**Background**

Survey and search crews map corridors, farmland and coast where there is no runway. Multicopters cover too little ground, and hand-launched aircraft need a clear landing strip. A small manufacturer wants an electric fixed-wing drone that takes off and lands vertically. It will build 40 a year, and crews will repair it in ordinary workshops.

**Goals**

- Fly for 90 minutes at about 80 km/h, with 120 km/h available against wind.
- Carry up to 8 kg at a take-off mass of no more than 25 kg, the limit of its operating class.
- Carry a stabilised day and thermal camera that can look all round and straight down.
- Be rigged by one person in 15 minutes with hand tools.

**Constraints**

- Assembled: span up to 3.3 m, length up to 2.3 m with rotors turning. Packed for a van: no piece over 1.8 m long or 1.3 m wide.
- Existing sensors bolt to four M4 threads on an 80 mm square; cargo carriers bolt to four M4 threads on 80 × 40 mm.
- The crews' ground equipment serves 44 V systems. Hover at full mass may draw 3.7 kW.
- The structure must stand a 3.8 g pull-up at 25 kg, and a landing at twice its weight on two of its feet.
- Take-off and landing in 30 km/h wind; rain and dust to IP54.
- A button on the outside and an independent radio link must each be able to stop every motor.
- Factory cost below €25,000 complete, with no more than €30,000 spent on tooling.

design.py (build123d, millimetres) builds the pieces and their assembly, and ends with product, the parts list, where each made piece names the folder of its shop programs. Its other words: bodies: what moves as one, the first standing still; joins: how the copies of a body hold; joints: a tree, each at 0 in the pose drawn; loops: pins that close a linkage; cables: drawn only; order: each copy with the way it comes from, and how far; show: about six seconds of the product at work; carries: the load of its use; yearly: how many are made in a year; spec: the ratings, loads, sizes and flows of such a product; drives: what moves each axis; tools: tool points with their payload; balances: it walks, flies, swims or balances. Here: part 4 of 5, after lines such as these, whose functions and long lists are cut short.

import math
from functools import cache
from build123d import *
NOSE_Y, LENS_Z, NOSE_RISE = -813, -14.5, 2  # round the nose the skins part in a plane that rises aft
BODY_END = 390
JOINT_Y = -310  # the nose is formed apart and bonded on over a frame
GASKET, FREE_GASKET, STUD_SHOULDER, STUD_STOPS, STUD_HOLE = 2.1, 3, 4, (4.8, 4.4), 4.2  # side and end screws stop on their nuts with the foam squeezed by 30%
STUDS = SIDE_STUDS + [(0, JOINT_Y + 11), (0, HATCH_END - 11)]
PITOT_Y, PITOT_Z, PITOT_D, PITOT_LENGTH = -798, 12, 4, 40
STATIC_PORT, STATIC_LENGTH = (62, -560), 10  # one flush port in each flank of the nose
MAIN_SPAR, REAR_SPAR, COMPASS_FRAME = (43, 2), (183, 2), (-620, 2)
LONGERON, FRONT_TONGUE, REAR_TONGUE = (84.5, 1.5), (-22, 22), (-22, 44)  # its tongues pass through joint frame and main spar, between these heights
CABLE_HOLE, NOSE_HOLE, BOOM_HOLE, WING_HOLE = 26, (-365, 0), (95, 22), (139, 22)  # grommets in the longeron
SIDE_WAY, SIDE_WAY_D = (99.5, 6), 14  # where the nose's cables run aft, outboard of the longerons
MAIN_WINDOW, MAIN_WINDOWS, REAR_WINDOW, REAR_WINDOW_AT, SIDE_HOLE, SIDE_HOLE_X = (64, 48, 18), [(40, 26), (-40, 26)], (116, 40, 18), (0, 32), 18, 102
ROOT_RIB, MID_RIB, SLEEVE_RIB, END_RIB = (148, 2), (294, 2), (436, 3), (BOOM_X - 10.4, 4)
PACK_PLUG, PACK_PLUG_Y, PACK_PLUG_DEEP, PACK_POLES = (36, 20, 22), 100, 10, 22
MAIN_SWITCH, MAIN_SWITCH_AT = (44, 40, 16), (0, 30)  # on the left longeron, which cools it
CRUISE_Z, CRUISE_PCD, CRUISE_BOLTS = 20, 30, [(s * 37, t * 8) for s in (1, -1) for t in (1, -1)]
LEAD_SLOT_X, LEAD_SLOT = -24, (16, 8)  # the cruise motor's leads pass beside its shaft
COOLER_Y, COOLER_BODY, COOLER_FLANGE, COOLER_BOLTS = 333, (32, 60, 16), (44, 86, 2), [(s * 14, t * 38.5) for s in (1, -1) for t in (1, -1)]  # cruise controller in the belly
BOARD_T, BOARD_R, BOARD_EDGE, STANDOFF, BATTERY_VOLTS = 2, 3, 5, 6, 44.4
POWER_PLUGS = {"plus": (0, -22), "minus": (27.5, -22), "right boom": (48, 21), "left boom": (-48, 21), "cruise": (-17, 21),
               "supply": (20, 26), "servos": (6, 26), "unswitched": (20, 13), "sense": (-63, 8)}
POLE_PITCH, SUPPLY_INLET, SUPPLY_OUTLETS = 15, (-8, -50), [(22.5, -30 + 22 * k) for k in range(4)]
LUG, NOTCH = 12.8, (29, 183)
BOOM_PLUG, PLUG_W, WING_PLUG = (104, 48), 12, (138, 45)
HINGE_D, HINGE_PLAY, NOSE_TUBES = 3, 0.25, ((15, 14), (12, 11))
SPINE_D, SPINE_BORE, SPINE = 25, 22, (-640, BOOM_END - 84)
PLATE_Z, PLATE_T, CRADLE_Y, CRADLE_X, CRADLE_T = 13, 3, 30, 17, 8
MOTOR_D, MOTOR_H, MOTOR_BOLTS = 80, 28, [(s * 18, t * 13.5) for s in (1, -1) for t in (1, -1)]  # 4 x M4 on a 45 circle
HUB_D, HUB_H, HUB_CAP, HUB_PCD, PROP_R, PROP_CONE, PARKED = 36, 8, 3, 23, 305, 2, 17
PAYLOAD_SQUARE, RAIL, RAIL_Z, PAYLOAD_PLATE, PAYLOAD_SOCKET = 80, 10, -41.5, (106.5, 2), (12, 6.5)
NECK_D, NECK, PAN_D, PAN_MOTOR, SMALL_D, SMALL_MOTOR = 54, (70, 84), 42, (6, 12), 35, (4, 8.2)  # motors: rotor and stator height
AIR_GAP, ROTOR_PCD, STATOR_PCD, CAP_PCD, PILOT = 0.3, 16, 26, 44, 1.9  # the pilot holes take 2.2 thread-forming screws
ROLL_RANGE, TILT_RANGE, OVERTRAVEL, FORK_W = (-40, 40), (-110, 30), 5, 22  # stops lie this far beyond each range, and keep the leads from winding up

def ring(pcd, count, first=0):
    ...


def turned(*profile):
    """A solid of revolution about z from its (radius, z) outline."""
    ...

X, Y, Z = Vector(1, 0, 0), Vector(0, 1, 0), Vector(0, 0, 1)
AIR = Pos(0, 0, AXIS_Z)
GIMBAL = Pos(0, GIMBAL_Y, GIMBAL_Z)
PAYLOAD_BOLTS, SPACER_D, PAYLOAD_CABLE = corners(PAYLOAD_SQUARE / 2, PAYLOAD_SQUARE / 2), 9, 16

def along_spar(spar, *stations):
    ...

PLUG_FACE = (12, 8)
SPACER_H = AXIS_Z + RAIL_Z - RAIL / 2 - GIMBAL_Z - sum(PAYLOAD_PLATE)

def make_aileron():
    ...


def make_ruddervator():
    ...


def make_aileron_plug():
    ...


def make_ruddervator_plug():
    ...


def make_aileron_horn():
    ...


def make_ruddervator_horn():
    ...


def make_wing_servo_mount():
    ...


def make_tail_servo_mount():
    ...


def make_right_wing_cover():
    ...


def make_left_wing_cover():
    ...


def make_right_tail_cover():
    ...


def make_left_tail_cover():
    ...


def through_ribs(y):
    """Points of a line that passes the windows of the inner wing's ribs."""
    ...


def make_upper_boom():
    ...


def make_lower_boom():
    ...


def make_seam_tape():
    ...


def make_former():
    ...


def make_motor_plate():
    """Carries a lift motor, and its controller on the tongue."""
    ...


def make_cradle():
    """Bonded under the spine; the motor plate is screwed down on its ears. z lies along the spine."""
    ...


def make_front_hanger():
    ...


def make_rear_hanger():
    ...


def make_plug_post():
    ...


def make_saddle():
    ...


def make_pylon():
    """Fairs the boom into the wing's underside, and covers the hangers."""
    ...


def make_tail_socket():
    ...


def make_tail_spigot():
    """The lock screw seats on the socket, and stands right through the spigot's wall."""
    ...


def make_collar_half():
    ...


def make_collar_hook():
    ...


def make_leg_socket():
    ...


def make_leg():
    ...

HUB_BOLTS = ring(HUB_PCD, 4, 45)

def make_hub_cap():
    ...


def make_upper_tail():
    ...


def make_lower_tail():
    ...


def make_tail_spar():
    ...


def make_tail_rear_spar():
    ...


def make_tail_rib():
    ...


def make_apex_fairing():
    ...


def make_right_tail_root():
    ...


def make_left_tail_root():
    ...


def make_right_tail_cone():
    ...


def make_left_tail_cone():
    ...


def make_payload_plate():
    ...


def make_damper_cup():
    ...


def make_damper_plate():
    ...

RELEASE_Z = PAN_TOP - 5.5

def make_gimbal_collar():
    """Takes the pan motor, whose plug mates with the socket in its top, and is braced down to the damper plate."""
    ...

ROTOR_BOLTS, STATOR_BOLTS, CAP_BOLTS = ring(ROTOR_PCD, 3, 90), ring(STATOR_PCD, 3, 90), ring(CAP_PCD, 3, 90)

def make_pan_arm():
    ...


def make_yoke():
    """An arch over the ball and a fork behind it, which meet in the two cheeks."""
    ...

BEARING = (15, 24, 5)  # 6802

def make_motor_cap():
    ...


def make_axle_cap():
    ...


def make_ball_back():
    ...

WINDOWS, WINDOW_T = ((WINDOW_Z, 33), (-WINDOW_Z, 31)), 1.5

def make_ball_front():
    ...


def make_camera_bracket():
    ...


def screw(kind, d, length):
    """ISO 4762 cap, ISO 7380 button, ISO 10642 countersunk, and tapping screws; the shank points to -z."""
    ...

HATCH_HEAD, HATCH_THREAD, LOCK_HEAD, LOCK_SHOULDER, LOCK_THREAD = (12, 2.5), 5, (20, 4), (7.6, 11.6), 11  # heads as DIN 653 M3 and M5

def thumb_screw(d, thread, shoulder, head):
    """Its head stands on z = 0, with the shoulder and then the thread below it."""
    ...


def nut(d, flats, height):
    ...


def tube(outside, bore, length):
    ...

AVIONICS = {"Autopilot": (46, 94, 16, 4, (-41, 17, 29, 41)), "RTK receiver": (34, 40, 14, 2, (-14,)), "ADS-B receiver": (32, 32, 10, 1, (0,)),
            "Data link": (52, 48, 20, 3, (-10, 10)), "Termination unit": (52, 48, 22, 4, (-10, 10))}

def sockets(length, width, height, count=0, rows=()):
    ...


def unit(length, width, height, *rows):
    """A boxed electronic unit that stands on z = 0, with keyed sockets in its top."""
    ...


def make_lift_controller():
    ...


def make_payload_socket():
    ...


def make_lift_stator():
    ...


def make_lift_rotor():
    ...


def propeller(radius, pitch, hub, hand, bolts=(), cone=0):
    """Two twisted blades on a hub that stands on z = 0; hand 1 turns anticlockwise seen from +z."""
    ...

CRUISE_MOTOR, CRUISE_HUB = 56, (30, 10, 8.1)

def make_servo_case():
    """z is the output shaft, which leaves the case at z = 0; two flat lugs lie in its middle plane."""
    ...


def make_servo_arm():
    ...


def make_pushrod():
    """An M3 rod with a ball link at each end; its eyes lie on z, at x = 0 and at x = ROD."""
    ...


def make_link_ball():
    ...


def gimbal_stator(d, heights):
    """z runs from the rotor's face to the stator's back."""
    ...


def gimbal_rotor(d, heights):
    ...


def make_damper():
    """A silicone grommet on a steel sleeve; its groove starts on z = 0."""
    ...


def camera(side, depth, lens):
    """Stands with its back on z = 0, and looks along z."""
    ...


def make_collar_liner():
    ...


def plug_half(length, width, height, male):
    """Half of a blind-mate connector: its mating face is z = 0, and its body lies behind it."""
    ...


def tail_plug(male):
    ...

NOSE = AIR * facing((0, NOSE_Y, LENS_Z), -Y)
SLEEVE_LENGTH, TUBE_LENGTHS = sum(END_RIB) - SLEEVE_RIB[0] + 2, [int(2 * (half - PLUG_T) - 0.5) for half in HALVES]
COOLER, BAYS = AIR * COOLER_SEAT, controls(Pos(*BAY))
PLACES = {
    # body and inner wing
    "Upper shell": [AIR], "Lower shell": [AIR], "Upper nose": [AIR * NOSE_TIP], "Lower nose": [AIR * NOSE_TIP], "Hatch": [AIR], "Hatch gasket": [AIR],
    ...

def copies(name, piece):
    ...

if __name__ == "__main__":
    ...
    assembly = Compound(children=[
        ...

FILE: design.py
        *copies("Wing plug", plug_half(*PLUG_FACE, 12, True)),  # Wing plug
        *copies("Wing servo mount", make_wing_servo_mount()),  # Wing servo mount
        *copies("Right wing cover", make_right_wing_cover()),  # Right wing cover
        *copies("Left wing cover", make_left_wing_cover()),  # Left wing cover
        *copies("Aileron", make_aileron()),  # Aileron
        *copies("Ruddervator", make_ruddervator()),  # Ruddervator
        *copies("Aileron tube", tube(*NOSE_TUBES[0], TUBE_LENGTHS[0])),  # Aileron tube
        *copies("Ruddervator tube", tube(*NOSE_TUBES[1], TUBE_LENGTHS[1])),  # Ruddervator tube
        *copies("Aileron horn", make_aileron_horn()),  # Aileron horn
        *copies("Ruddervator horn", make_ruddervator_horn()),  # Ruddervator horn
        *copies("Aileron plug", make_aileron_plug()),  # Aileron plug
        *copies("Ruddervator plug", make_ruddervator_plug()),  # Ruddervator plug
        *copies("Hinge pin", turned((0, 0), (1.2, 0), (1.5, 0.3), (1.5, 9.7), (1.2, 10), (0, 10))),  # Hinge pin
        *copies("Servo case", make_servo_case()),  # Servo case
        *copies("Servo arm", make_servo_arm()),  # Servo arm
        *copies("Servo screw", screw("TAPPING", 2.2, 16)),  # Servo screw
        *copies("Pushrod", make_pushrod()),  # Pushrod
        *copies("Link ball", make_link_ball()),  # Link ball
        *copies("Link screw", screw("ISO4762", 3, 14)),  # Link screw
        *copies("Link nut", nut(3, 5.5, 4)),  # Link nut
        *copies("Upper boom", make_upper_boom()),  # Upper boom
        *copies("Lower boom", make_lower_boom()),  # Lower boom
        *copies("Saddle", make_saddle()),  # Saddle
        *copies("Pylon", make_pylon()),  # Pylon
        *copies("Spine", tube(SPINE_D, SPINE_BORE, SPINE[1] - SPINE[0])),  # Spine
        *copies("Former", make_former()),  # Former
        *copies("Front hanger", make_front_hanger()),  # Front hanger
        *copies("Rear hanger", make_rear_hanger()),  # Rear hanger
        *copies("Boom screw", screw("ISO10642", 5, 25)),  # Boom screw
        *copies("Seam tape", make_seam_tape()),  # Seam tape
        *copies("Plug post", make_plug_post()),  # Plug post
        *copies("Boom plug", plug_half(40, PLUG_W, 22, True)),  # Boom plug
        *copies("Boom socket", plug_half(40, LUG, 18, False)),  # Boom socket
        *copies("Cradle", make_cradle()),  # Cradle
        *copies("Motor plate", make_motor_plate()),  # Motor plate
        *copies("Cradle screw", screw("ISO10642", 3, 10)),  # Cradle screw
        *copies("Lift controller", make_lift_controller()),  # Lift controller
        *copies("Controller screw", screw("ISO4762", 3, 12)),  # Controller screw
        *copies("Lift stator", make_lift_stator()),  # Lift stator
        *copies("Lift rotor", make_lift_rotor()),  # Lift rotor
        *copies("Motor screw", screw("ISO4762", 4, 8)),  # Motor screw
        *copies("Anticlockwise propeller", propeller(PROP_R, 200, (HUB_D, HUB_H, 10), 1, HUB_BOLTS, PROP_CONE)),  # Anticlockwise propeller
        *copies("Clockwise propeller", propeller(PROP_R, 200, (HUB_D, HUB_H, 10), -1, HUB_BOLTS, PROP_CONE)),  # Clockwise propeller
        *copies("Black hub cap", make_hub_cap()),  # Black hub cap
        *copies("Silver hub cap", make_hub_cap()),  # Silver hub cap
        *copies("Hub screw", screw("ISO10642", 3, 20)),  # Hub screw
        *copies("Tail socket", make_tail_socket()),  # Tail socket
        *copies("Tail lock screw", thumb_screw(5, LOCK_THREAD, LOCK_SHOULDER, LOCK_HEAD)),  # Tail lock screw
        *copies("Tail jack", tail_plug(False)),  # Tail jack
        *copies("Tail plug", tail_plug(True)),  # Tail plug
        *copies("Collar liner", make_collar_liner()),  # Collar liner
        *copies("Collar half", make_collar_half()),  # Collar half
        *copies("Collar hook", make_collar_hook()),  # Collar hook
        *copies("Leg socket", make_leg_socket()),  # Leg socket
        *copies("Leg", make_leg()),  # Leg
        *copies("Leg screw", screw("ISO7380", 4, 25)),  # Leg screw
        *copies("Leg nut", nut(4, 7, 5)),  # Leg nut
        *copies("Upper tail", make_upper_tail()),  # Upper tail
        *copies("Lower tail", make_lower_tail()),  # Lower tail
        *copies("Apex fairing", make_apex_fairing()),  # Apex fairing
        *copies("Tail spar", make_tail_spar()),  # Tail spar
        *copies("Tail rear spar", make_tail_rear_spar()),  # Tail rear spar
        *copies("Tail rib", make_tail_rib()),  # Tail rib
        *copies("Right tail root", make_right_tail_root()),  # Right tail root
        *copies("Left tail root", make_left_tail_root()),  # Left tail root
        *copies("Right tail cone", make_right_tail_cone()),  # Right tail cone
        *copies("Left tail cone", make_left_tail_cone()),  # Left tail cone
        *copies("Tail spigot", make_tail_spigot()),  # Tail spigot
        *copies("Tail servo mount", make_tail_servo_mount()),  # Tail servo mount
        *copies("Right tail cover", make_right_tail_cover()),  # Right tail cover
        *copies("Left tail cover", make_left_tail_cover()),  # Left tail cover
        *copies("Payload spacer", tube(SPACER_D, 4.3, SPACER_H)),  # Payload spacer
        *copies("Payload plate", make_payload_plate()),  # Payload plate
        *copies("Payload screw", screw("ISO7380", 4, 20)),  # Payload screw
        *copies("Damper cup", make_damper_cup()),  # Damper cup
        *copies("Cup screw", screw("ISO7380", 4, 8)),  # Cup screw
        *copies("Damper", make_damper()),  # Damper
        *copies("Damper washer", tube(14, 4.3, 1)),  # Damper washer
        *copies("Damper screw", screw("ISO7380", 4, 16)),  # Damper screw
        *copies("Damper plate", make_damper_plate()),  # Damper plate
        *copies("Gimbal collar", make_gimbal_collar()),  # Gimbal collar
        *copies("Payload socket", make_payload_socket()),  # Payload socket
        *copies("Brace screw", screw("TAPPING", 2.2, 6.5)),  # Brace screw
        *copies("Release screw", screw("ISO7380", 3, 6)),  # Release screw
        *copies("Pan stator", gimbal_stator(PAN_D, PAN_MOTOR)),  # Pan stator
        *copies("Pan rotor", gimbal_rotor(PAN_D, PAN_MOTOR)),  # Pan rotor
        *copies("Pan arm", make_pan_arm()),  # Pan arm
        *copies("Pan screw", screw("ISO4762", 2.5, 8)),  # Pan screw
        *copies("Gimbal stator", gimbal_stator(SMALL_D, SMALL_MOTOR)),  # Gimbal stator
        *copies("Gimbal rotor", gimbal_rotor(SMALL_D, SMALL_MOTOR)),  # Gimbal rotor
        *copies("Yoke", make_yoke()),  # Yoke
        *copies("Roll stator screw", screw("ISO4762", 2.5, 8)),  # Roll stator screw
        *copies("Rotor screw", screw("ISO4762", 2.5, 6)),  # Rotor screw
        *copies("Motor cap", make_motor_cap()),  # Motor cap
        *copies("Axle cap", make_axle_cap()),  # Axle cap
        *copies("Cable bush", tube(4, 3, 4.5)),  # Cable bush
        *copies("Tilt stator screw", screw("ISO10642", 2.5, 8)),  # Tilt stator screw
        *copies("Cap screw", screw("TAPPING", 2.2, 6.5)),  # Cap screw
        *copies("Idler inner ring", tube(17.9, BEARING[0], BEARING[2])),  # Idler inner ring
        *copies("Idler outer ring", tube(BEARING[1], 18, BEARING[2])),  # Idler outer ring
        *copies("Ball back", make_ball_back()),  # Ball back
        *copies("Ball front", make_ball_front()),  # Ball front
        *copies("Pillar screw", screw("TAPPING", 2.2, 9.5)),  # Pillar screw
        *copies("Camera bracket", make_camera_bracket()),  # Camera bracket
        *copies("Thermal window", turned((0, 0), (WINDOWS[0][1] / 2, 0), (WINDOWS[0][1] / 2, WINDOW_T), (0, WINDOW_T))),  # Thermal window
        *copies("Day window", turned((0, 0), (WINDOWS[1][1] / 2, 0), (WINDOWS[1][1] / 2, WINDOW_T), (0, WINDOW_T))),  # Day window
        *copies("Thermal camera", camera(30, 28, 28)),  # Thermal camera
        *copies("Zoom camera", camera(32, 42, 22)),  # Zoom camera
        *copies("Gimbal controller", unit(10, 32, 7)),  # Gimbal controller
        *copies("Camera screw", screw("ISO4762", 2, 6)),  # Camera screw
        *copies("Bracket screw", screw("TAPPING", 2.2, 6.5)),  # Bracket screw
    ])


# ================================================================ the product
WHITE, CARBON, BLACK, ANODISED = "#f3f3f5 paint", "#222326 paint", "#1b1b1d plastic", "black anodised"
LAMINATE, ALUMINIUM, STRONG_ALUMINIUM, STAINLESS = "phenolic laminate", "aluminium 6061-T6", "aluminium 7075-T6", "stainless steel 303"


def made(material, finish, *names):
    return {name: {"folder": name.lower().replace(" ", "_"), "material": material, "finish": finish} for name in names}


def standard(part, *names):
    return {name: {"bought": part} for name in names}


def bought(what, grams, finish=BLACK, **more):
    return {"bought": what, "grams": grams, "finish": finish, **more}


def tapped(d, pitch, points, start, end):
    return [{"male": False, "d": d, "pitch": pitch, "from": [x, y, start], "to": [x, y, end]} for x, y in points]


def shank(d, pitch, start, end):
    return [{"male": True, "d": d, "pitch": pitch, "from": [0, 0, start], "to": [0, 0, end]}]


def planned(d, pitch, *runs):
    return [{"male": False, "d": d, "pitch": pitch, "from": list(a), "to": list(b)} for a, b in runs]


LIFT_MOTOR, CRUISE_DRIVE = "brushless outrunner motor 7215, 80 across, 170 rpm/V, 44 V 2000 W, IP54", "brushless outrunner motor, 50 across and 56 long, 200 rpm/V, 44 V 2500 W, IP54"
SERVO, PUSHROD = "sealed digital wing servo 8 V 2.5 N m, steel gears 300:1, with flat lugs and aluminium arm", "pushrod M3 with two ball links"
PAN_DRIVE, SMALL_DRIVE = "hollow-shaft gimbal motor, 42 across, 12 V 8 W with encoder, driver and slip ring", "hollow-shaft gimbal motor, 35 across, 12 V 4 W with encoder and driver"
CARBON_TUBE, BACK = {"material": "carbon fibre", "finish": "#222326 plastic"}, sum(SMALL_MOTOR) + AIR_GAP
FOAM, FOAM_LOOK = "two-part rigid polyurethane pour foam, 24 kg/m3", {"finish": "#d9cfa8 plastic", "material": "foam"}

PIECES = {
    **made("PC", WHITE, "Upper shell", "Upper nose", "Hatch", "Right upper skin", "Left upper skin", "Upper boom", "Upper tail", "Aileron", "Ruddervator"),
    **made("PC", CARBON, "Lower shell", "Lower nose", "Right lower skin", "Left lower skin", "Lower boom", "Lower tail"),
    **made(LAMINATE, "#2b2c30 plastic", "Compass frame", "Nose frame", "Joint frame", "Battery frame", "Motor bulkhead", "Root rib", "Mid rib", "Sleeve rib", "Keel", "Battery tray", "Pack stop",
           "Power tray", "Avionics tray", "Rear tray", "Aileron spar", "Wing root rib", "Joiner rib", "Hinge rib", "Servo rib", "Tip rib", "Aileron horn",
           "Ruddervator horn", "Aileron plug", "Ruddervator plug", "Former", "Tail rib", "Tail rear spar", "Payload plate", "Damper plate", "Camera bracket", "Sleeve web", "Joiner web"),
    **made(STRONG_ALUMINIUM, "#e4e4e8 paint", "Leg"),
    **made("ASA", WHITE, "Right tip", "Left tip", "Apex fairing"),
    **made("ASA", "#2b2c30 plastic", "Pylon"),
    **made("resin", WHITE, "Saddle", "Right tail root", "Left tail root", "Right tail cone", "Left tail cone"),
    **made("resin", BLACK, "Wing servo mount", "Tail servo mount", "Right wing cover", "Left wing cover", "Right tail cover", "Left tail cover", "Plug post", "Yoke", "Ball back", "Ball front"),
    **made("ASA", BLACK, "Gimbal collar", "Pan arm", "Controller frame"),
    **made(ALUMINIUM, ANODISED, "Latch block", "Payload rail", "Cargo rail", "Cruise plate", "Spinner", "Cradle", "Motor plate", "Tail socket", "Damper cup", "Motor cap", "Axle cap"),
    **made("aluminium 6063-T6", ANODISED, "Collar half", "Collar hook", "Leg socket"),
    **made(STRONG_ALUMINIUM, ANODISED, "Main spar", "Rear spar", "Longeron", "End rib", "Outer spar", "Tail spar", "Front hanger", "Rear hanger", "Tail spigot"),
    **made(ALUMINIUM, "aluminium", "Camera bezel"),
    **made(STAINLESS, "stainless steel", "Wing pin"),
    **made("FR4", "green plastic", "Power board", "Supply board", "Servo board"),
    "Black hub cap": {"folder": "hub_cap", "material": ALUMINIUM, "finish": ANODISED},
    "Silver hub cap": {"folder": "hub_cap", "material": ALUMINIUM, "finish": "aluminium"},
    # screws in tapped metal go in with medium thread locker; nuts lock by their nylon, and thumb screws by seating on their shoulders
    **standard("ISO4762 M4x12", "Rail screw", "Cruise plate screw"), **standard("ISO4762 M4x8", "Motor screw"), **standard("ISO4762 M3x14", "Board screw", "Link screw"),
    **standard("ISO4762 M3x12", "Controller screw"), **standard("ISO4762 M2.5x8", "Pan screw", "Roll stator screw"), **standard("ISO4762 M2.5x6", "Rotor screw"),
    **standard("ISO4762 M2x6", "Camera screw"), **standard("ISO10642 M4x8", "Cruise motor screw"), **standard("ISO10642 M3x10", "Cradle screw"),
    **standard("ISO10642 M3x20", "Hub screw"), **standard("ISO10642 M2.5x8", "Tilt stator screw"), **standard("ISO7380 M3x10", "Flange screw"),
    **standard("ISO7380 M4x25", "Leg screw"), **standard("ISO7380 M4x20", "Payload screw"), **standard("ISO7380 M4x16", "Damper screw"), **standard("ISO7380 M4x8", "Cup screw"),
    **standard("ISO7380 M3x6", "Release screw"), **standard("TAPPING 2.2x6.5", "Brace screw", "Cap screw", "Bracket screw"), **standard("TAPPING 2.2x9.5", "Pillar screw"),
    **standard("TAPPING 2.2x16", "Servo screw"), **standard("ISO10511 M3", "Link nut"), **standard("ISO10511 M4", "Leg nut"),
    **standard("ISO10642 M5x25", "Boom screw"), **standard("ISO4762 M4x30", "Latch screw"), **standard("ISO2338 3x10", "Hinge pin"), **standard("BEARING 6802", "Idler inner ring", "Idler outer ring"),
    "Damper washer": bought("stainless washer 4.3 x 14 x 1", 1.1, "stainless steel"),  # wider than the plate's hole, so it catches the gimbal if a damper tears
    **{name: bought(f"captive knurled thumb screw M3 x 5, head 12, shoulder 4 x {stop}, stainless", 2.9, "stainless steel", threads=shank(3, 0.5, -stop, -stop - HATCH_THREAD))
       for name, stop in zip(("Hatch screw", "Hatch end screw"), STUD_STOPS)},
    "Wing latch": bought("sprung index plunger M6 with a hardened 4 pin and pull knob", 7, threads=shank(6, 1, 0, 4.5)),
    "Tail lock screw": bought("knurled shoulder thumb screw M5, head 20, with nylon patch, stainless", 15, "stainless steel", threads=shank(5, 0.8, -LOCK_SHOULDER[1], -LOCK_SHOULDER[1] - LOCK_THREAD)),
    "Anchor nut M3": bought("bonded anchor nut M3, stainless", 1, "stainless steel", threads=tapped(3, 0.5, [(0, 0)], 0, 4)),
    "Anchor nut M4": bought("bonded anchor nut M4, stainless", 1.3, "stainless steel", threads=tapped(4, 0.7, [(0, 0)], 0, 5)),
    "Antenna nut": bought("SMA bulkhead nut", 0.5, "brass", threads=tapped(6.3, 0.7, [(0, 0)], 0, 2)),
    "Hatch gasket": bought("soft closed-cell EPDM foam tape 16 x 3, self-adhesive", 9, "black rubber", material="foam"),
    "Controller gasket": bought("soft closed-cell EPDM foam tape 4 x 1.5, self-adhesive", 0.3, "black rubber", material="foam"),
    "Main edge strip": bought("EPDM edge channel 4 x 3.5, 195 long", 2.2, "black rubber", material="rubber EPDM"),
    "Rear edge strip": bought("EPDM edge channel 4 x 3.5, 285 long", 3.1, "black rubber", material="rubber EPDM"),
    "Spar grommet": bought("rubber grommet 15 x 18 x 2", 0.8, "black rubber", material="rubber EPDM"),
    "Payload grommet": bought("rubber grommet 13 x 16 x 1", 0.6, "black rubber", material="rubber EPDM"),
    "Drain flap": bought("EPDM rubber drain flap 10 x 0.5", 0.05, "black rubber", material="rubber EPDM"),
    "Longeron grommet": bought("rubber grommet 23 x 26 x 1.5", 1.1, "black rubber", material="rubber EPDM"),
    **{f"{side} {wing} foam": bought(FOAM, grams, **FOAM_LOOK) for side in ("Right", "Left") for wing, grams in (("inner", 36), ("outer", 53))},
    "Seam tape": bought("woven carbon tape 12 x 0.4, laid in epoxy", 6, **CARBON_TUBE),
    "Aileron tube": bought("roll-wrapped carbon tube 15 x 14, 593 long", 21, **CARBON_TUBE),
    "Ruddervator tube": bought("roll-wrapped carbon tube 12 x 11, 441 long", 12, **CARBON_TUBE),
    "Collar liner": bought("self-adhesive EPDM rubber tape 38 x 0.8", 4, "black rubber", material="rubber EPDM"),
    "Joiner sleeve": bought("roll-wrapped carbon tube 25 x 22, 124 long", 21, **CARBON_TUBE),
    "Joiner": bought("ground carbon tube 22 x 18, 286 long", 54, **CARBON_TUBE),
    "Spine": bought("roll-wrapped carbon tube 25 x 22, 1432 long", 243, **CARBON_TUBE),
    "Board spacer": bought("nylon spacer 6 x 3.2 x 6", 0.2, "white plastic", material="PA6"),
    "Payload spacer": bought("aluminium spacer 9 x 4.3 x 10", 1, "aluminium", material=ALUMINIUM),
    "Cargo spacer": bought("aluminium spacer 9 x 4.3 x 6", 0.8, "aluminium", material=ALUMINIUM),
    "Battery pack": bought("semi-solid lithium battery pack 6S 22.2 V 44 Ah with protection board, thermistor, socket and handle", 3500, "#3a4658 plastic"),
    "Pack plug": bought("keyed two-pole battery plug 60 V, 150 A and 300 A for seconds", 20, "#c9a227 plastic"),
    "Battery strap": bought("cinch strap 25 wide", 12, "black fabric", material="fabric", flexible=True),
    "Main fuse": bought("bolt-down fuse 250 A 58 V in a covered holder", 32),
    "Anti-spark plug": bought("anti-spark loop plug 60 V, 150 A and 300 A for seconds", 30, "#c9a227 plastic"),
    "Arming switch": bought("sealed latching stop button 16, 60 V 1 A", 8, "#b3261e plastic"),
    "Main switch": bought("solid-state battery switch with pre-charge, 60 V, 150 A and 300 A for seconds", 55, ANODISED),
    "Autopilot": bought("autopilot with three inertial sensors, barometer and carrier, 5 V 3 W", 75, "#d9731a plastic"),
    "RTK receiver": bought("multi-band RTK satellite receiver 5 V 1 W", 28),
    "Compass": bought("three-axis magnetometer 5 V 0.1 W", 4),
    "ADS-B receiver": bought("ADS-B receiver 5 V 0.5 W", 15),
    "Data link": bought("encrypted data and video radio 2.4 / 5 GHz, 12 V 6 W", 70, "aluminium"),
    "Termination unit": bought("4G/5G flight termination unit with its own cell, 5 V 2 W", 70, "#b3261e plastic"),
    "Satellite antenna": bought("multi-band satellite antenna, 38 across", 25),
    "Airspeed sensor": bought("air data sensor for pitot and static pressure 5 V 0.1 W", 6),
    "Pitot tube": bought("pitot tube 4 x 40", 2, "blackened steel"), "Static port": bought("flush static port 4 x 10", 0.3, WHITE, material=ALUMINIUM),
    "Nose camera": bought("bullet camera, 12.6 across, 5 V 0.6 W", 6),
    "Whip antenna": bought("jointed whip antenna 2.4 / 5 GHz with SMA bulkhead", 24, threads=shank(6.3, 0.7, 0, -6.5)),
    "Stub antenna": bought("mushroom antenna with SMA bulkhead", 12, threads=shank(6.3, 0.7, 0, -6.5)),
    "Cruise controller": bought("potted brushless motor controller 12S 80 A on a finned flange", 85, ANODISED),
    "Lift controller": bought("potted brushless motor controller 12S 80 A", 45, "aluminium"),
    "Cruise stator": bought(CRUISE_DRIVE, 250, ANODISED, threads=tapped(4, 0.7, ring(CRUISE_PCD, 4, 45), 0, 7)),
    "Cruise rotor": bought(CRUISE_DRIVE, 170, ANODISED, threads=shank(8, 1.25, CRUISE_MOTOR + 6, CRUISE_MOTOR + 23)),
    "Cruise propeller": bought("carbon pusher propeller 16 x 14", 36, **CARBON_TUBE),
    "Lift stator": bought(LIFT_MOTOR, 205, "copper", threads=tapped(4, 0.7, MOTOR_BOLTS, 0, 6.5)),
    "Lift rotor": bought(LIFT_MOTOR, 125, ANODISED, threads=tapped(3, 0.5, HUB_BOLTS, MOTOR_H, MOTOR_H - 9.5)),
    "Anticlockwise propeller": bought("carbon propeller 24 x 7.9, anticlockwise", 52, **CARBON_TUBE),
    "Clockwise propeller": bought("carbon propeller 24 x 7.9, clockwise", 52, **CARBON_TUBE),
    "Servo case": bought(SERVO, 36, "#7a1f1f paint"), "Servo arm": bought(SERVO, 4, ANODISED),
    "Pushrod": bought(PUSHROD, 5), "Link ball": bought(PUSHROD, 0.8, "stainless steel"),
    "Boom plug": bought("sealed floating blind-mate plug, 2 x 150 A, 2 x 5 A and 5 signal pins", 16), "Boom socket": bought("sealed blind-mate socket, 2 x 150 A, 2 x 5 A and 5 signal pins", 16),
    "Wing plug": bought("sealed floating blind-mate plug, 3 x 5 A", 2), "Wing socket": bought("sealed blind-mate socket, 3 x 5 A", 2),
    "Tail plug": bought("sealed flat floating blind-mate plug, 3 x 5 A", 2), "Tail jack": bought("sealed flat blind-mate socket, 3 x 5 A", 2),
    "Payload socket": bought("sealed keyed round blind-mate socket, 12 across, 8 x 2 A", 2),
    "Cable bush": bought("silicone grommet sleeve 4 x 3 x 4.5", 0.1, "black rubber", material="silicone"),
    "Damper": bought("silicone vibration damper 22 x 10.5 with steel sleeve", 4, "black rubber", material="silicone"),
    "Pan stator": bought(PAN_DRIVE, 48, ANODISED, threads=planned(3, 0.5, *[((s * PAN_D / 2, 0, RELEASE_Z - NECK[1]), (s * (PAN_D / 2 - 5), 0, RELEASE_Z - NECK[1])) for s in (1, -1)])),
    "Pan rotor": bought(PAN_DRIVE, 26, "#55575c paint", threads=tapped(2.5, 0.45, ROTOR_BOLTS, 0, PAN_MOTOR[0])),
    "Gimbal stator": bought(SMALL_DRIVE, 26, ANODISED, threads=tapped(2.5, 0.45, STATOR_BOLTS, BACK, BACK - 5.5)),
    "Gimbal rotor": bought(SMALL_DRIVE, 14, ANODISED, threads=tapped(2.5, 0.45, ROTOR_BOLTS, 0, SMALL_MOTOR[0])),
    "Thermal camera": bought("thermal camera 640 x 512, 5 V 1.5 W", 55, threads=tapped(2, 0.4, [(10, 0), (-10, 0)], 0, 4.5)),
    "Zoom camera": bought("block camera, 11 x zoom, 12 V 3 W", 70, threads=tapped(2, 0.4, [(10, 0), (-10, 0)], 0, 4.5)),
    "Gimbal controller": bought("gimbal controller with inertial sensor 12 V 1 W", 6, "green plastic"),
    "Thermal window": bought("germanium window 33 x 1.5", 7, "#6d7078 paint", material="glass"),
    "Day window": bought("coated glass window 31 x 1.5", 3, "clear", material="glass"),
}


def c(name, *numbers):
    """The names of some copies of a piece, or of all."""
    return [f"{name}-{k}" for k in numbers or range(1, len(PLACES[name]) + 1)]


def share(name, k, of):
    """The k-th of so many equal lots of a piece's copies, counted from 1."""
    n = len(PLACES[name]) // of
    return c(name)[(k - 1) * n:k * n]


def place_of(copy):
    name, _, k = copy.rpartition("-")
    return PLACES[name][int(k) - 1]


def at(copy, x=0, y=0, z=0):
    return (place_of(copy) * Pos(x, y, z)).position


def way(copy, axis="z"):
    return getattr(Plane(place_of(copy)), axis + "_dir")


def put(names, side=None, travel=60, **more):
    names = [names] if isinstance(names, str) else names
    return [{"put": names, **({"from": side, "travel": travel} if side is not None else {}), **more}]


def axial(names, travel=30, sign=1):
    """Each copy goes in along its own axis."""
    return [step for name in names for step in put(name, way(name) * sign, travel)]


def group(name, steps, side=None, travel=60):
    return [{"group": name, "steps": steps}] + put("@" + name, side, travel)


def bond(firsts, seconds, how="glue"):
    return [[a, b, how] for a in ([firsts] if isinstance(firsts, str) else firsts) for b in ([seconds] if isinstance(seconds, str) else seconds)]


BODIES, JOINTS, LOOPS, DRIVES, JOINS = {"airframe": []}, [], [], [], []


def hinge(name, on_body, body, copies_moved, where, axis, limits=None):
    BODIES[body] = copies_moved
    JOINTS.append({"name": name, "type": "hinge", "on": on_body, "moves": body, "at": where, "axis": axis, **({"range": limits} if limits else {})})


# ---------------------------------------------------------------- rotors, control surfaces and gimbal
ROTORS = ["front right rotor", "rear right rotor", "front left rotor", "rear left rotor"]
BLADES = [("Clockwise propeller-1", "Black hub cap-1"), ("Anticlockwise propeller-1", "Silver hub cap-1"), ("Anticlockwise propeller-2", "Silver hub cap-2"), ("Clockwise propeller-2", "Black hub cap-2")]
for k, name in enumerate(ROTORS, 1):
    hinge(name, "airframe", name, [f"Lift rotor-{k}", *BLADES[k - 1], *share("Hub screw", k, 4)], at(f"Lift rotor-{k}", z=10), Z)
    DRIVES.append({"joint": name, "by": [f"Lift stator-{k}", f"Lift rotor-{k}"], "rated": 2.2, "peak": 4, "speed": 33600})
hinge("cruise propeller", "airframe", "cruise propeller", ["Cruise rotor-1", "Cruise propeller-1", "Spinner-1"], at("Cruise rotor-1", z=20), Y)
DRIVES.append({"joint": "cruise propeller", "by": ["Cruise stator-1", "Cruise rotor-1"], "rated": 2, "peak": 3, "speed": 48000})

SURFACES = [("right aileron", "Aileron", 1, 20), ("left aileron", "Aileron", 2, 20), ("right ruddervator", "Ruddervator", 1, 25), ("left ruddervator", "Ruddervator", 2, 25)]
for k, (name, piece, n, swing) in enumerate(SURFACES, 1):
    surface, plugs, pins, axis = f"{piece}-{n}", share(piece + " plug", n, 2), share("Hinge pin", k, 4), way(f"{piece}-{n}")
    at_arm, at_horn = ([f"{part}-{2 * k - j}" for part in ("Link ball", "Link screw", "Link nut")] for j in (1, 0))
    hinge(name, "airframe", name, [surface, f"{piece} tube-{n}", f"{piece} horn-{n}", *plugs, *pins, *at_horn], at(surface), axis, [-swing, swing])
    hinge(name + " servo", "airframe", name + " servo arm", [f"Servo arm-{k}", *at_arm], at(f"Servo arm-{k}", z=4), axis)
    hinge(name + " link", name + " servo arm", name + " pushrod", [f"Pushrod-{k}"], at(at_arm[0]), axis)
    LOOPS.append({"between": [name + " pushrod", name], "at": at(at_horn[0]), "axis": axis})
    DRIVES.append({"joint": name, "by": [f"Servo case-{k}", f"Servo arm-{k}"], "rated": 1.5, "peak": 2.5, "speed": 400})  # the linkage is 1:1
    JOINS += bond(surface, [f"{piece} tube-{n}", f"{piece} horn-{n}", *plugs]) + [[pin, plug, "glue"] for pin, plug in zip(pins, plugs)]

BALL_CENTRE = GIMBAL.position
hinge("gimbal pan", "airframe", "pan arm", ["Pan rotor-1", "Pan arm-1", "Gimbal stator-1", *c("Pan screw"), *c("Roll stator screw")], at("Pan rotor-1", z=10), Z)
hinge("gimbal roll", "pan arm", "yoke", ["Gimbal rotor-1", "Yoke-1", "Gimbal stator-2", "Motor cap-1", "Axle cap-1", "Cable bush-1", "Idler inner ring-1", *c("Rotor screw", 1, 2, 3), *c("Tilt stator screw"), *c("Cap screw")],
      at("Gimbal rotor-1", z=8), Y, list(ROLL_RANGE))
hinge("gimbal tilt", "yoke", "ball", ["Gimbal rotor-2", "Idler outer ring-1", "Ball back-1", "Ball front-1", "Camera bracket-1", "Thermal window-1", "Day window-1", "Thermal camera-1", "Zoom camera-1",
                                      "Gimbal controller-1", *c("Rotor screw", 4, 5, 6), *c("Camera screw"), *c("Bracket screw"), *c("Pillar screw")], BALL_CENTRE, -X, list(TILT_RANGE))
DRIVES += [{"joint": "gimbal pan", "by": ["Pan stator-1", "Pan rotor-1"], "rated": 0.12, "peak": 0.2, "speed": 120},
           {"joint": "gimbal roll", "by": ["Gimbal stator-1", "Gimbal rotor-1"], "rated": 0.06, "peak": 0.1, "speed": 120},
           {"joint": "gimbal tilt", "by": ["Gimbal stator-2", "Gimbal rotor-2"], "rated": 0.06, "peak": 0.1, "speed": 120}]
JOINS += bond("Ball front-1", ["Thermal window-1", "Day window-1"]) + bond("Gimbal controller-1", "Camera bracket-1")
JOINS += bond("Idler outer ring-1", "Ball back-1") + bond("Cable bush-1", "Axle cap-1")


# ---------------------------------------------------------------- bonds and order of assembly, module by module
def servo_in(k, cover):
    """The servo goes in through its bay once the skins are closed, and comes out the same way."""
    down = -way(cover)
    return put([f"Servo case-{k}", f"Servo arm-{k}"], down, 45) + put(cover, down, 40) + axial(share("Servo screw", k, 4))


def surface_parts(k):
    _, piece, n, _ = SURFACES[k - 1]
    plugs, pins = share(piece + " plug", n, 2), share("Hinge pin", k, 4)
    return put(f"{piece}-{n}") + axial([f"{piece} tube-{n}"], 610) + [s for plug, pin in zip(plugs, pins) for s in put(plug, way(pin), 15)] + put(f"{piece} horn-{n}", -way(f"{piece}-{n}", "y"), 30) + axial(pins, 20)


def linkage(k):
    return put([f"Pushrod-{k}", *share("Link ball", k, 4)], way(f"Servo arm-{k}", "y"), 40) + axial(share("Link screw", k, 4)) + axial(share("Link nut", k, 4))


INNER_RIBS = c("Root rib") + c("Mid rib") + c("Sleeve rib")
SHELLS, NOSES = ["Upper shell-1", "Lower shell-1"], ["Upper nose-1", "Lower nose-1"]
HATCH_NUTS, BOARD_NUTS, FLANGE_NUTS = c("Anchor nut M3")[:len(STUDS)], c("Anchor nut M3")[len(STUDS):-4], c("Anchor nut M3")[-4:]
SPAR_RUBBERS, LONGERONS = c("Main edge strip") + c("Spar grommet"), c("Longeron")
JOINS += (bond(SHELLS, ["Main spar-1", "Rear spar-1", "Joint frame-1", "Motor bulkhead-1", *INNER_RIBS, *c("End rib")]) + bond(NOSES, ["Joint frame-1", "Nose frame-1", "Camera bezel-1"])
          + bond("Battery frame-1", SHELLS[1]) + bond(*SHELLS) + bond(*NOSES) + bond(["Main spar-1", "Rear spar-1"], [*INNER_RIBS, *c("End rib"), "Avionics tray-1"]) + bond(c("Keel"), ["Lower shell-1", "Battery tray-1"])
          + bond("Battery tray-1", ["Joint frame-1", "Battery frame-1"]) + bond("Power tray-1", ["Battery frame-1", "Main spar-1"]) + bond("Rear tray-1", ["Rear spar-1", "Motor bulkhead-1"])
          + bond(HATCH_NUTS, "Upper shell-1") + bond(BOARD_NUTS[:4], "Power tray-1") + bond(BOARD_NUTS[4:], "Avionics tray-1") + bond(c("Anchor nut M4"), "Motor bulkhead-1")
          + bond("Controller frame-1", ["Lower shell-1", *FLANGE_NUTS]) + bond("Controller gasket-1", "Cruise controller-1") + bond(c("Pack stop"), "Battery tray-1")
          + bond(c("Main edge strip"), "Main spar-1") + bond("Rear edge strip-1", "Rear spar-1")
          + bond("Hatch gasket-1", "Hatch-1") + bond("Pitot tube-1", "Upper nose-1") + bond("Nose camera-1", "Camera bezel-1") + bond("Arming switch-1", "Upper shell-1")
          + bond(LONGERONS, [*SHELLS, "Nose frame-1", "Joint frame-1", "Battery frame-1", "Main spar-1", "Rear spar-1", "Battery tray-1", "Power tray-1", "Avionics tray-1"])
          + bond("Compass frame-1", [*NOSES, "Compass-1"]) + bond(c("Static port"), "Upper nose-1") + bond("Main switch-1", LONGERONS[1]) + bond(c("Cargo rail"), "Power tray-1")
          + bond(c("Cargo spacer", 1, 2), "Cargo rail-1") + bond(c("Cargo spacer", 3, 4), "Cargo rail-2") + bond("Payload socket-1", "Gimbal collar-1")
          + bond(["Right inner foam-1", "Left inner foam-1"], [*SHELLS, "Main spar-1", "Rear spar-1"]))
JOINS += (bond("Airspeed sensor-1", "Nose frame-1") + bond("Avionics tray-1", "Autopilot-1")
          + bond("Rear tray-1", ["RTK receiver-1", "ADS-B receiver-1", "Data link-1", "Termination unit-1", "Satellite antenna-1"]))
JOINS += bond("Anti-spark plug-1", "Battery frame-1") + bond("Main fuse-1", "Main spar-1")  # socket and holder are bonded; the loop and the fuse link come out of them
JOINS += bond(c("Battery strap"), "Battery tray-1") + bond(c("Battery strap"), c("Battery pack"), "tie")
JOINS += bond("Lower shell-1", c("Drain flap", 1, 2, 3, 4)) + bond("Lower nose-1", "Drain flap-5")  # along their front edges only, so that water can push them open
JOINS += [[plug, pack, "press"] for plug, pack in zip(c("Pack plug"), c("Battery pack"))]  # held by the grip of their contacts
FOREBODY_STEPS = (put("Battery frame-1") + put(c("Cargo rail"), Y, 20) + axial(c("Rail screw", 5, 6)) + put("Power tray-1", Y, 90) + put("Battery tray-1", -Y, 20) + axial(BOARD_NUTS[:4], 15)
                  + put(LONGERONS[0], X, 20) + put(LONGERONS[1], -X, 20))
SKELETON = (put("Main spar-1") + put(SPAR_RUBBERS, Y, 15) + group("forebody", FOREBODY_STEPS, -Y, 150) + axial(c("Rail screw", 7, 8)) + put([*INNER_RIBS, "Avionics tray-1"], Y, 150) + put(c("Sleeve web"), Y, 20)
            + put("Rear spar-1", Y, 20) + put("Rear edge strip-1", Y, 15) + put("Rear tray-1", Y, 20) + put("Motor bulkhead-1", Y, 20) + axial(c("Anchor nut M4"), 15) + axial(BOARD_NUTS[4:], 15)
            + group("payload bay", put("Joint frame-1") + put(c("Payload rail"), -Y, 20) + put("Nose frame-1", -Y, 20) + axial(c("Rail screw", 1, 2, 3, 4)) + axial(["Airspeed sensor-1"]), -Y, 130)
            + axial(c("Longeron grommet"), 15) + put(c("Keel"), -Z, 30) + put(c("Pack stop"), Z, 20) + axial(c("Cargo spacer"), 15))
for k in (1, 2):
    out = X * (3 - 2 * k)
    SKELETON += group(f"end rib {k}", put(f"End rib-{k}") + put(f"Latch block-{k}", -out, 20) + axial([f"Latch screw-{k}"], 40), out, 40)
    SKELETON += put(f"Joiner sleeve-{k}", out, 135) + put([f"Wing socket-{k}", f"Boom socket-{k}"], out, 30)
    JOINS += (bond(f"End rib-{k}", [f"Joiner sleeve-{k}", f"Latch block-{k}", f"Wing socket-{k}", f"Boom socket-{k}"]) + bond(f"Joiner sleeve-{k}", f"Sleeve rib-{k}")
              + bond(f"Sleeve web-{k}", ["Main spar-1", f"Joiner sleeve-{k}"]))

ORDER = (put("Lower shell-1") + axial(c("Whip antenna") + c("Stub antenna")) + axial(c("Antenna nut"), 15) + axial(["Controller frame-1"], 20, -1) + axial(FLANGE_NUTS, 15)
         + group("skeleton", SKELETON, Z, 160) + put("Lower nose-1", -Z, 80) + axial(["Payload grommet-1", *c("Drain flap")], 15) + group("compass", put("Compass frame-1") + axial(["Compass-1"]), Z, 110)
         + group("deck", put("Upper shell-1") + axial(HATCH_NUTS, 15) + axial(["Arming switch-1"], 15, -1), Z, 130) + put(["Right inner foam-1", "Left inner foam-1"], in_place="poured")
         + put("Upper nose-1", Z, 110) + axial(["Camera bezel-1", "Nose camera-1"], 40) + axial(["Pitot tube-1", *c("Static port")], 60, -1)
         + put(c("Board spacer"), Z, 130) + put(["Power board-1", "Supply board-1", "Servo board-1"], Z, 130) + axial(c("Board screw"), 130) + put("Main switch-1", path=[X * 10, Z * 130])
         + put(["Autopilot-1", "RTK receiver-1", "ADS-B receiver-1", "Data link-1", "Termination unit-1", "Satellite antenna-1", "Anti-spark plug-1", "Main fuse-1"], Z, 130)
         + group("cooled controller", put("Cruise controller-1") + axial(["Controller gasket-1"], 25, -1), way("Cruise controller-1"), 30) + axial(c("Flange screw"))
         + group("cruise drive", put(["Cruise stator-1", "Cruise rotor-1"]) + put("Cruise plate-1", -Y, 20) + axial(c("Cruise motor screw")), Y, 30) + axial(c("Cruise plate screw"), 90))

# end ribs, hangers, pins and latch blocks cure with boom and wing fitted, so that they line up; the order leaves this trial fit out
TAIL_STEPS = put("Tail spar-1") + put(c("Tail rib"), way("Upper tail-1", "y"), 20) + axial(c("Tail servo mount"))
for k, side in ((1, "Right"), (2, "Left")):
    out, motors = X * (3 - 2 * k), (2 * k - 1, 2 * k)
    spine, formers, shells = f"Spine-{k}", share("Former", k, 2), [f"Upper boom-{k}", f"Lower boom-{k}"]
    boom = put(spine) + put(f"Front hanger-{k}", -Y, 740) + put(f"Rear hanger-{k}", Y, 610) + put(formers[2], -Y, 480) + put(formers[1], -Y, 280) + put(formers[0], -Y, 250)
    boom += put(formers[3], Y, 510) + put(formers[4], Y, 380) + put(formers[5], Y, 350) + put(f"Tail socket-{k}", Y, 50) + put(formers[6], Y, 15) + put(f"Tail jack-{k}", Y, 15)
    boom += put(f"Plug post-{k}", Z, 70) + put(f"Boom plug-{k}", Z, 60) + put(share("Cradle", k, 2), -Z, 40) + put(share("Motor plate", k, 2), Z, 20) + axial(share("Cradle screw", k, 2))
    boom += [s for tape in share("Seam tape", k, 2) for s in put(tape, way(tape, "x"), 20)]
    boom += put(shells[1], -Z, 40) + put(shells[0], Z, 80) + put(f"Pylon-{k}", Z, 70) + put(f"Saddle-{k}", Z, 40) + put(share("Lift controller", k, 2), Z, 20) + axial(share("Controller screw", k, 2))
    JOINS += (bond(spine, [*formers[:6], *share("Cradle", k, 2), f"Front hanger-{k}", f"Rear hanger-{k}", f"Plug post-{k}", f"Tail socket-{k}"]) + bond(shells, formers + share("Seam tape", k, 2)) + bond(*shells)
              + bond(formers[6], [f"Tail socket-{k}", f"Tail jack-{k}"]) + bond(shells[0], [f"Pylon-{k}", f"Saddle-{k}"]) + bond(f"Boom plug-{k}", f"Plug post-{k}"))
    for m in motors:
        boom += put([f"Lift stator-{m}", f"Lift rotor-{m}"], Z, 30) + axial(share("Motor screw", m, 4))
        boom += put(f"Collar liner-{m}", in_place="wound") + put(f"Collar half-{m}", way(f"Collar half-{m}", "x"), 40) + axial([f"Collar hook-{m}"], 45)
        boom += group(f"leg {m}", put(f"Leg-{m}") + put(f"Leg socket-{m}", Z, 30), -Z, 30) + axial(share("Leg screw", m, 4)) + axial(share("Leg nut", m, 4))
        JOINS += bond(f"Leg socket-{m}", f"Leg-{m}") + bond(f"Collar liner-{m}", shells)

    skins, plates = [f"{side} upper skin-1", f"{side} lower skin-1"], [f"{rib} rib-{k}" for rib in ("Wing root", "Joiner", "Hinge", "Servo", "Tip")]
    span, aft, up = way(skins[0], "x") * (3 - 2 * k), way(skins[0], "y"), way(skins[0])
    foam = f"{side} outer foam-1"
    wing = put(f"Outer spar-{k}") + put(plates[0], -span, 20) + put(plates[1:4], aft, 20) + put(f"Joiner web-{k}", aft, 200) + put(f"Wing servo mount-{k}", up, 40)
    wing += put(f"Aileron spar-{k}", aft, 80) + put(f"Wing pin-{k}", out, 50) + put(f"Joiner-{k}", -out, 170) + put(f"Wing plug-{k}", -out, 20)
    wing += group(f"aileron {k}", surface_parts(k), span, 620) + put(plates[4], span, 20) + put(skins[1], -up, 50) + put(skins[0], up, 50) + put(foam, in_place="poured")
    wing += put(f"{side} tip-1", span, 20) + servo_in(k, f"{side} wing cover-1") + linkage(k)
    JOINS += (bond(skins, [f"Outer spar-{k}", f"Aileron spar-{k}", *plates]) + bond(*skins) + bond(f"Outer spar-{k}", plates) + bond(f"Aileron spar-{k}", plates[2:]) + bond(f"Joiner-{k}", plates[:2])
              + bond(plates[0], [f"Wing pin-{k}", f"Wing plug-{k}"]) + bond(f"{side} tip-1", [plates[4], *skins]) + bond(f"Wing servo mount-{k}", [plates[3], *skins])
              + bond(f"Joiner web-{k}", [f"Outer spar-{k}", f"Joiner-{k}"]) + bond(foam, [*skins, f"Outer spar-{k}", f"Aileron spar-{k}"]))
    ORDER += group(f"{side.lower()} boom", boom, -Z, 80) + axial(share("Boom screw", k, 2), 40) + group(f"{side.lower()} wing", wing, out, 150) + axial([f"Wing latch-{k}"], 30, -1)

TAIL_SKINS, TAIL_SPARS, TAIL_UP = ["Upper tail-1", "Lower tail-1"], ["Tail spar-1", "Tail rear spar-1"], way("Upper tail-1")
TAIL_STEPS += put("Tail rear spar-1", way("Upper tail-1", "y"), 20) + put(TAIL_SKINS[1], -TAIL_UP, 340) + put(TAIL_SKINS[0], TAIL_UP, 340) + put("Apex fairing-1", way("Upper tail-1", "y"), 20)
JOINS += bond(TAIL_SKINS, [*TAIL_SPARS, *c("Tail rib"), "Right tail root-1", "Left tail root-1"]) + bond(*TAIL_SKINS) + bond(TAIL_SPARS, c("Tail rib")) + bond("Apex fairing-1", [TAIL_SPARS[1], *TAIL_SKINS])
for k, side in ((1, "Right"), (2, "Left")):
    root, cone, down = f"{side} tail root-1", f"{side} tail cone-1", way(f"Hinge pin-{2 * k + 4}")
    TAIL_STEPS += group(f"ruddervator {k}", surface_parts(k + 2), down, 470) + group(f"tail end {k}", put(root) + put(cone, Y, 20), down, 110)
    TAIL_STEPS += put([f"Tail spigot-{k}", f"Tail plug-{k}"], -Y, 100) + servo_in(k + 2, f"{side} tail cover-1") + linkage(k + 2)
    JOINS += bond(root, [cone, f"Tail spigot-{k}", f"Tail plug-{k}"]) + bond(TAIL_SPARS[0], [root, f"Tail spigot-{k}"]) + bond(f"Tail servo mount-{k}", [f"Tail rib-{3 * k}", *TAIL_SKINS])

CAMERAS = put("Camera bracket-1") + put(["Thermal camera-1", "Zoom camera-1", "Gimbal controller-1"], -Y, 20) + axial(c("Camera screw"))
TURRET = (group("neck", put("Pan arm-1") + put(["Pan stator-1", "Pan rotor-1"], Z, 20) + axial(c("Pan screw"), 20))
          + group("roll motor", put("Yoke-1") + put(["Gimbal stator-1", "Gimbal rotor-1"], Y, 20) + axial(c("Rotor screw", 1, 2, 3)), -Z, 150) + axial(c("Roll stator screw"))
          + put("Ball back-1", -Y, 100) + put(["Gimbal stator-2", "Gimbal rotor-2"], X, 25) + axial(c("Rotor screw", 4, 5, 6), 20) + axial(["Motor cap-1"]) + axial(c("Tilt stator screw"))
          + put(["Idler inner ring-1", "Idler outer ring-1"], -X, 25) + group("axle", put("Axle cap-1") + axial(["Cable bush-1"], 10), -X, 30) + axial(c("Cap screw")) + group("cameras", CAMERAS, -Y, 80) + axial(c("Bracket screw"), 60)
          + group("ball face", put("Ball front-1") + put(["Thermal window-1", "Day window-1"], -Y, 25), -Y, 50) + axial(c("Pillar screw"), 70))
ORDER += (group("tail", TAIL_STEPS, Y, 100) + axial(c("Tail lock screw"))
          + put(c("Payload spacer"), -Z, 25) + group("payload mount", put("Payload plate-1") + put(c("Damper cup"), -Z, 20) + axial(c("Cup screw")), -Z, 30) + axial(c("Payload screw"))
          + group("damped carrier", put("Damper plate-1") + put("Gimbal collar-1", Z, 20) + axial(c("Brace screw")) + put("Payload socket-1", Z, 20) + put(c("Damper"), -Z, 20), -Z, 30) + axial(c("Damper washer")) + axial(c("Damper screw"))
          + group("gimbal", TURRET, -Z, 40) + axial(c("Release screw"))
          + put(c("Battery pack"), Z, 140) + put(c("Battery strap"), in_place="tied") + axial(c("Pack plug"), 50)
          + group("lid", put("Hatch-1") + put("Hatch gasket-1", -Z, 90), Z, 100) + axial(c("Hatch screw") + c("Hatch end screw"))
          + put("Cruise propeller-1", Y, 40) + axial(["Spinner-1"], 40))
for k, blades in enumerate(BLADES, 1):
    ORDER += axial(blades) + axial(share("Hub screw", k, 4))

# ---------------------------------------------------------------- cables
# 44 V, 85 A in hover at 25 kg, and 265 A for seconds in transition on spent packs: two packs in series through their keyed plugs, the 250 A fuse and the
# anti-spark loop, which isolates them for service, and through the main switch to the power board's 300 A terminals (6 AWG)
#   each boom, 42 A in hover and 101 A for seconds: 240 A terminals to the boom's 150 A plug (10 AWG), on to two 80 A lift controllers (12 AWG), three phases to each motor
#   cruise, 14 A and 63 A at most: 240 A terminals to the 80 A cruise controller (12 AWG), three phases to its motor
#   supply board and servo board, 2 A and 3 A at most: from ahead of the main switch (14 AWG), each behind a 7 A fuse of its own (18 AWG)
# The stop button on the body and the termination unit lie in series in the main switch's control: either cuts the power of all five motors
# Every converter has a fuse of its own, so that a short in one leaves the others running
# 12 V 2.5 A, supply board: the gimbal through its socket and slip ring: three motor drivers with their encoders, controller and cameras
# 12 V 1 A, supply board: data link and nose camera
# 5 V 1.5 A twice, supply board: autopilot, which feeds compass, RTK and ADS-B receivers and airspeed sensor, and reads the power board's shunts
# 8 V 3.5 A (5 A at most) four times, servo board: one rail to each servo, beside its signal from the autopilot; ailerons through the wing plugs, ruddervators through the boom and tail plugs
# The throttle signals of all five motor controllers pass through the termination unit, which has its own cell
# Silicone wires are single cores; every other cable holds supply and return, or signals, or is coaxial
# Silicone sealant fills the payload grommet and the slot for the cruise motor's leads, round their cables, and the skin's gaps round the payload and cargo spacers
# Four M4 x 12 screws with sealing washers, which have no shape here, close the cargo threads when nothing hangs there
RED, DARK, GREY, BEND = "#b3261e rubber", "black rubber", "#8a8d92 rubber", 3.3
AWG = {6: 7.6, 10: 5, 12: 4.2, 14: 3, 18: 2.4}  # outside diameter of silicone wire
CABLES = []


def lay(d, finish, place, *corners, hand=1):
    """Straight runs with a bend at each corner. A body's name carries the corners after it; hand -1 lays the cable on the left."""
    body, points = "airframe", []
    for corner in corners:
        if isinstance(corner, str):
            body = corner
        else:
            p = (place * Pos(*corner)).position
            points.append((body, Vector(hand * p.X, p.Y, p.Z)))
    ways = [(b - a).normalized() for (_, a), (_, b) in zip(points, points[1:])]
    through = [[*points[0], ways[0]]]
    for (body, p), before, after in zip(points[1:], ways, ways[1:]):
        cut = max(BEND * d * math.tan(math.radians(before.get_angle(after) / 2)), 1)
        through += [[body, p - before * cut, before], [body, p + after * cut, after]]
    CABLES.append({"d": d, "finish": finish, "through": [*through, [*points[-1], ways[-1]]]})


def spot(place, x=0, y=0, z=0, within=AIR):
    return tuple((within.inverse() * place * Pos(x, y, z)).position)


def rising(p, z):
    return [p, (p[0], p[1], z)]


def port(name, k, z):
    """From a unit's socket up to the height z."""
    return rising(spot(PLACES[name][0], *sockets(*AVIONICS[name])[k]), z)


def pad(board, plug, z, beside=0.0):
    return rising(spot(PLACES[board][0], plug[0] + beside, plug[1], BOARD_T), z)


def handed(s, points):
    return [(s * x, y, z) for x, y, z in points]


def out_through(hole, dy, dz):
    """Outward through a grommet of the right longeron."""
    return [(LONGERON[0] + dx, hole[0] + dy, hole[1] + dz) for dx in (-10, 12)]


def along_duct(y):
    """Out through the inner wing's ribs and foam."""
    return [*(tuple(p) for p in through_ribs(y)), (END_RIB[0] - 40, y, BOOM_PLUG[1] - 1)]


def to_boom(y):
    return [*along_duct(y), (END_RIB[0] - 12, y, BOOM_PLUG[1]), (sum(END_RIB), y, BOOM_PLUG[1])]


def aft_outboard(dx, dz, dy):
    """One lane aft beside the right longeron, through the main spar, and in through the last grommet."""
    x, z = along_spar(MAIN_SPAR, SIDE_HOLE_X)[0]
    return [(x + dx, -60, z + dz), (x + dx, 112, z + dz), *((at_x, WING_HOLE[0] + dy, WING_HOLE[1] + dz - 3) for at_x in (x + dx, LONGERON[0] - 14))]


def from_nose(dx, dz, dy):
    """Out through the first grommet and the joint frame into that lane."""
    return [*((x, NOSE_HOLE[0] - dx, NOSE_HOLE[1] + dz) for x in (LONGERON[0] - 20, SIDE_WAY[0] + dx)), *((SIDE_WAY[0] + dx, JOINT_Y + k, SIDE_WAY[1] + dz) for k in (-20, 20)), *aft_outboard(dx, dz, dy)]


def round_about(centre, r, first, last, steps):
    """Points along an arc, in its own plane."""
    return [(centre[0] + r * math.cos(a), centre[1] + r * math.sin(a)) for a in (math.radians(first + (last - first) * k / steps) for k in range(steps + 1))]


def pole_of(pack, sign):
    return spot(PLACES["Pack plug"][pack], sign * PACK_POLES / 2, PACK_PLUG[1] / 2, PACK_PLUG[2] - 6)


def terminal(name, x, y, z):
    return spot(PLACES[name][0], x, y, z)


COOLER_TOP, LEAD_Z = -COOLER_FLANGE[2] - COOLER_BODY[2], pole_of(0, 1)[2]
lay(AWG[6], DARK, AIR, pole_of(0, -1), *pad("Power board", POWER_PLUGS["minus"], LEAD_Z)[::-1])
lay(AWG[6], RED, AIR, pole_of(0, 1), terminal("Main fuse", 18, 0, 14))
lay(AWG[6], RED, AIR, terminal("Main fuse", -18, 0, 14), terminal("Anti-spark plug", 8, 0, 16))
lay(AWG[6], DARK, AIR, terminal("Anti-spark plug", -16, 7, 11), (pole_of(1, -1)[0], -27, LEAD_Z), pole_of(1, -1))
lay(AWG[6], RED, AIR, pole_of(1, 1), (pole_of(1, 1)[0], 8, LEAD_Z), terminal("Main switch", 8, 12, MAIN_SWITCH[2]))
lay(AWG[6], RED, AIR, terminal("Main switch", -12, -10, MAIN_SWITCH[2]), *pad("Power board", POWER_PLUGS["plus"], 20)[::-1])
lay(AWG[14], RED, AIR, terminal("Main switch", 14, 8, MAIN_SWITCH[2]), *pad("Power board", POWER_PLUGS["unswitched"], 38)[::-1])
for pole, finish in ((-1, DARK), (1, RED)):
    lay(AWG[12], finish, AIR, *pad("Power board", POWER_PLUGS["cruise"], 31, POLE_PITCH / 2 * pole), (3 * pole - 30, 62, 38), (3 * pole - 30, 170, 47), (3 * pole - 30, 262, 47),
        *rising(spot(COOLER, 4 * pole - 6, 22, COOLER_TOP), 44)[::-1])
    lay(AWG[18], finish, AIR, *pad("Power board", POWER_PLUGS["supply"], 14, 2.5 * pole), *pad("Supply board", SUPPLY_INLET, 14, 2.5 * pole)[::-1])
    lay(AWG[18], finish, AIR, *pad("Power board", POWER_PLUGS["servos"], 15 + 1.5 * pole, 2.5 * pole), (-26, 39, 15 + 1.5 * pole), *pad("Servo board", SUPPLY_INLET, 15 + 1.5 * pole, 2.5 * pole)[::-1])
    for s, name in ((1, "right boom"), (-1, "left boom")):
        start, y = handed(s, pad("Power board", POWER_PLUGS[name], 25, POLE_PITCH / 2 * pole)), BOOM_HOLE[0] + 1 - 3 * pole * s
        lay(AWG[10], finish, AIR, *start, (start[0][0], y, 25), (LONGERON[0] + 16, y, 25), *to_boom(y), hand=s)
for k in (-1, 0, 1):
    lay(AWG[14], DARK, AIR, *rising(spot(COOLER, 6 * k, -20, COOLER_TOP), CRUISE_Z + 4 * k), *((LEAD_SLOT_X + 1.5, y, CRUISE_Z + 4 * k) for y in (368, BODY_END + PLATE_T)))

# supply rails and signals in the body
MAIN_RAIL, BACKUP_RAIL, RADIO_RAIL, PAYLOAD_RAIL = SUPPLY_OUTLETS
for outlet, k in ((MAIN_RAIL, 2), (BACKUP_RAIL, 7)):
    lay(3, RED, AIR, *pad("Supply board", outlet, 12), *port("Autopilot", k, 12)[::-1])
lay(2.4, RED, AIR, *pad("Supply board", RADIO_RAIL, 42), (10, 172, 42), *port("Data link", 2, 42)[::-1])
lay(2.4, GREY, AIR, *pad("Power board", POWER_PLUGS["sense"], 10), *port("Autopilot", 0, 10)[::-1])
lay(2, GREY, AIR, terminal("Arming switch", 0, 0, -16), (-112, 72, 16), (-104, 86, 22), *handed(-1, out_through(BOOM_HOLE, -8, 0))[:1], (-66, 84, 22), (-66, 40, 26), terminal("Main switch", 22, -4, 12))
lay(2, GREY, AIR, *port("Termination unit", 2, 41), (-10, 160, 41), (-60, 70, 34), (-65, 40, 31), terminal("Main switch", 22, 1, 12))
for name, k, socket, z in (("RTK receiver", 1, 12, 31), ("ADS-B receiver", 0, 15, 33), ("Data link", 5, 13, 34), ("Termination unit", 1, 14, 36)):
    lay(2.4, GREY, AIR, *port(name, k, z), *port("Autopilot", socket, z)[::-1])
lay(2, GREY, AIR, *port("Termination unit", 5, 36), *rising(spot(COOLER, 10, 22, COOLER_TOP), 36)[::-1])
lay(2, DARK, AIR, *rising(terminal("Satellite antenna", -15, 0, 16), 28), *port("RTK receiver", 0, 28)[::-1])

# nose, payload and antennas
lay(4, "clear", AIR, (0, PITOT_Y + PITOT_LENGTH, PITOT_Z), *rising(terminal("Airspeed sensor", 0, 8, 5), PITOT_Z)[::-1])  # pitot hose
for port_at, x in zip(PLACES["Static port"], (6, -6)):  # static hoses
    lay(4, "clear", AIR, spot(port_at, z=STATIC_LENGTH), spot(port_at, z=STATIC_LENGTH + 22), (x, -480, 18), *rising(terminal("Airspeed sensor", x, 8, 5), 18)[::-1])
lay(2, GREY, AIR, *rising(terminal("Airspeed sensor", 10, 8, 5), 20), *from_nose(-3, 2, -7), (62, 108, 33), *port("Autopilot", 3, 31)[::-1])
lay(2, GREY, AIR, terminal("Compass", 0, 0, 7), (0, -590, -30), (20, -430, 0), *from_nose(0, 3, -4), (56, 116, 36), *port("Autopilot", 1, 34)[::-1])
lay(2, DARK, AIR, spot(NOSE, z=-26), (0, -760, LENS_Z), (-8, -620, 0), (-20, -430, 6), *handed(-1, from_nose(0, 3, -4)), (-56, 150, 30), (-44, 170, 36), *port("Data link", 0, 36)[::-1])
lay(2.4, RED, AIR, *rising(terminal("Payload socket", 1.5, 0, PAYLOAD_SOCKET[1]), -2), *from_nose(3, -2, 3)[:-1], (LONGERON[0] - 7, WING_HOLE[0] + 4, 17), pad("Supply board", PAYLOAD_RAIL, 0)[0])
lay(2.4, GREY, AIR, *rising(terminal("Payload socket", -1.5, 0, PAYLOAD_SOCKET[1]), -2), *handed(-1, from_nose(3, -2, 5)), (-54, 156, 26), (-36, 176, 39), *port("Data link", 1, 39)[::-1])
for k, s in enumerate((1, -1)):
    whip, stub = handed(s, [spot(PLACES["Whip antenna"][k], z=-6.5), spot(PLACES["Stub antenna"][k], 3.15, 0, -5.5)])
    lay(2, DARK, AIR, *handed(s, [whip, (97, whip[1], -20), *aft_outboard(0, -1, 1), (56, 160, 28), (44, 180, 29)]), *port("Data link", 4 - k, 30)[::-1])
    lay(1.4, DARK, AIR, *handed(s, [stub, (80, stub[1], -43.5), (91, stub[1], -41.5), *aft_outboard(-3, -3, -2), (60, 152, 34), (40, 176, 44)]), *port("Termination unit", 7 - 3 * k, 44)[::-1])
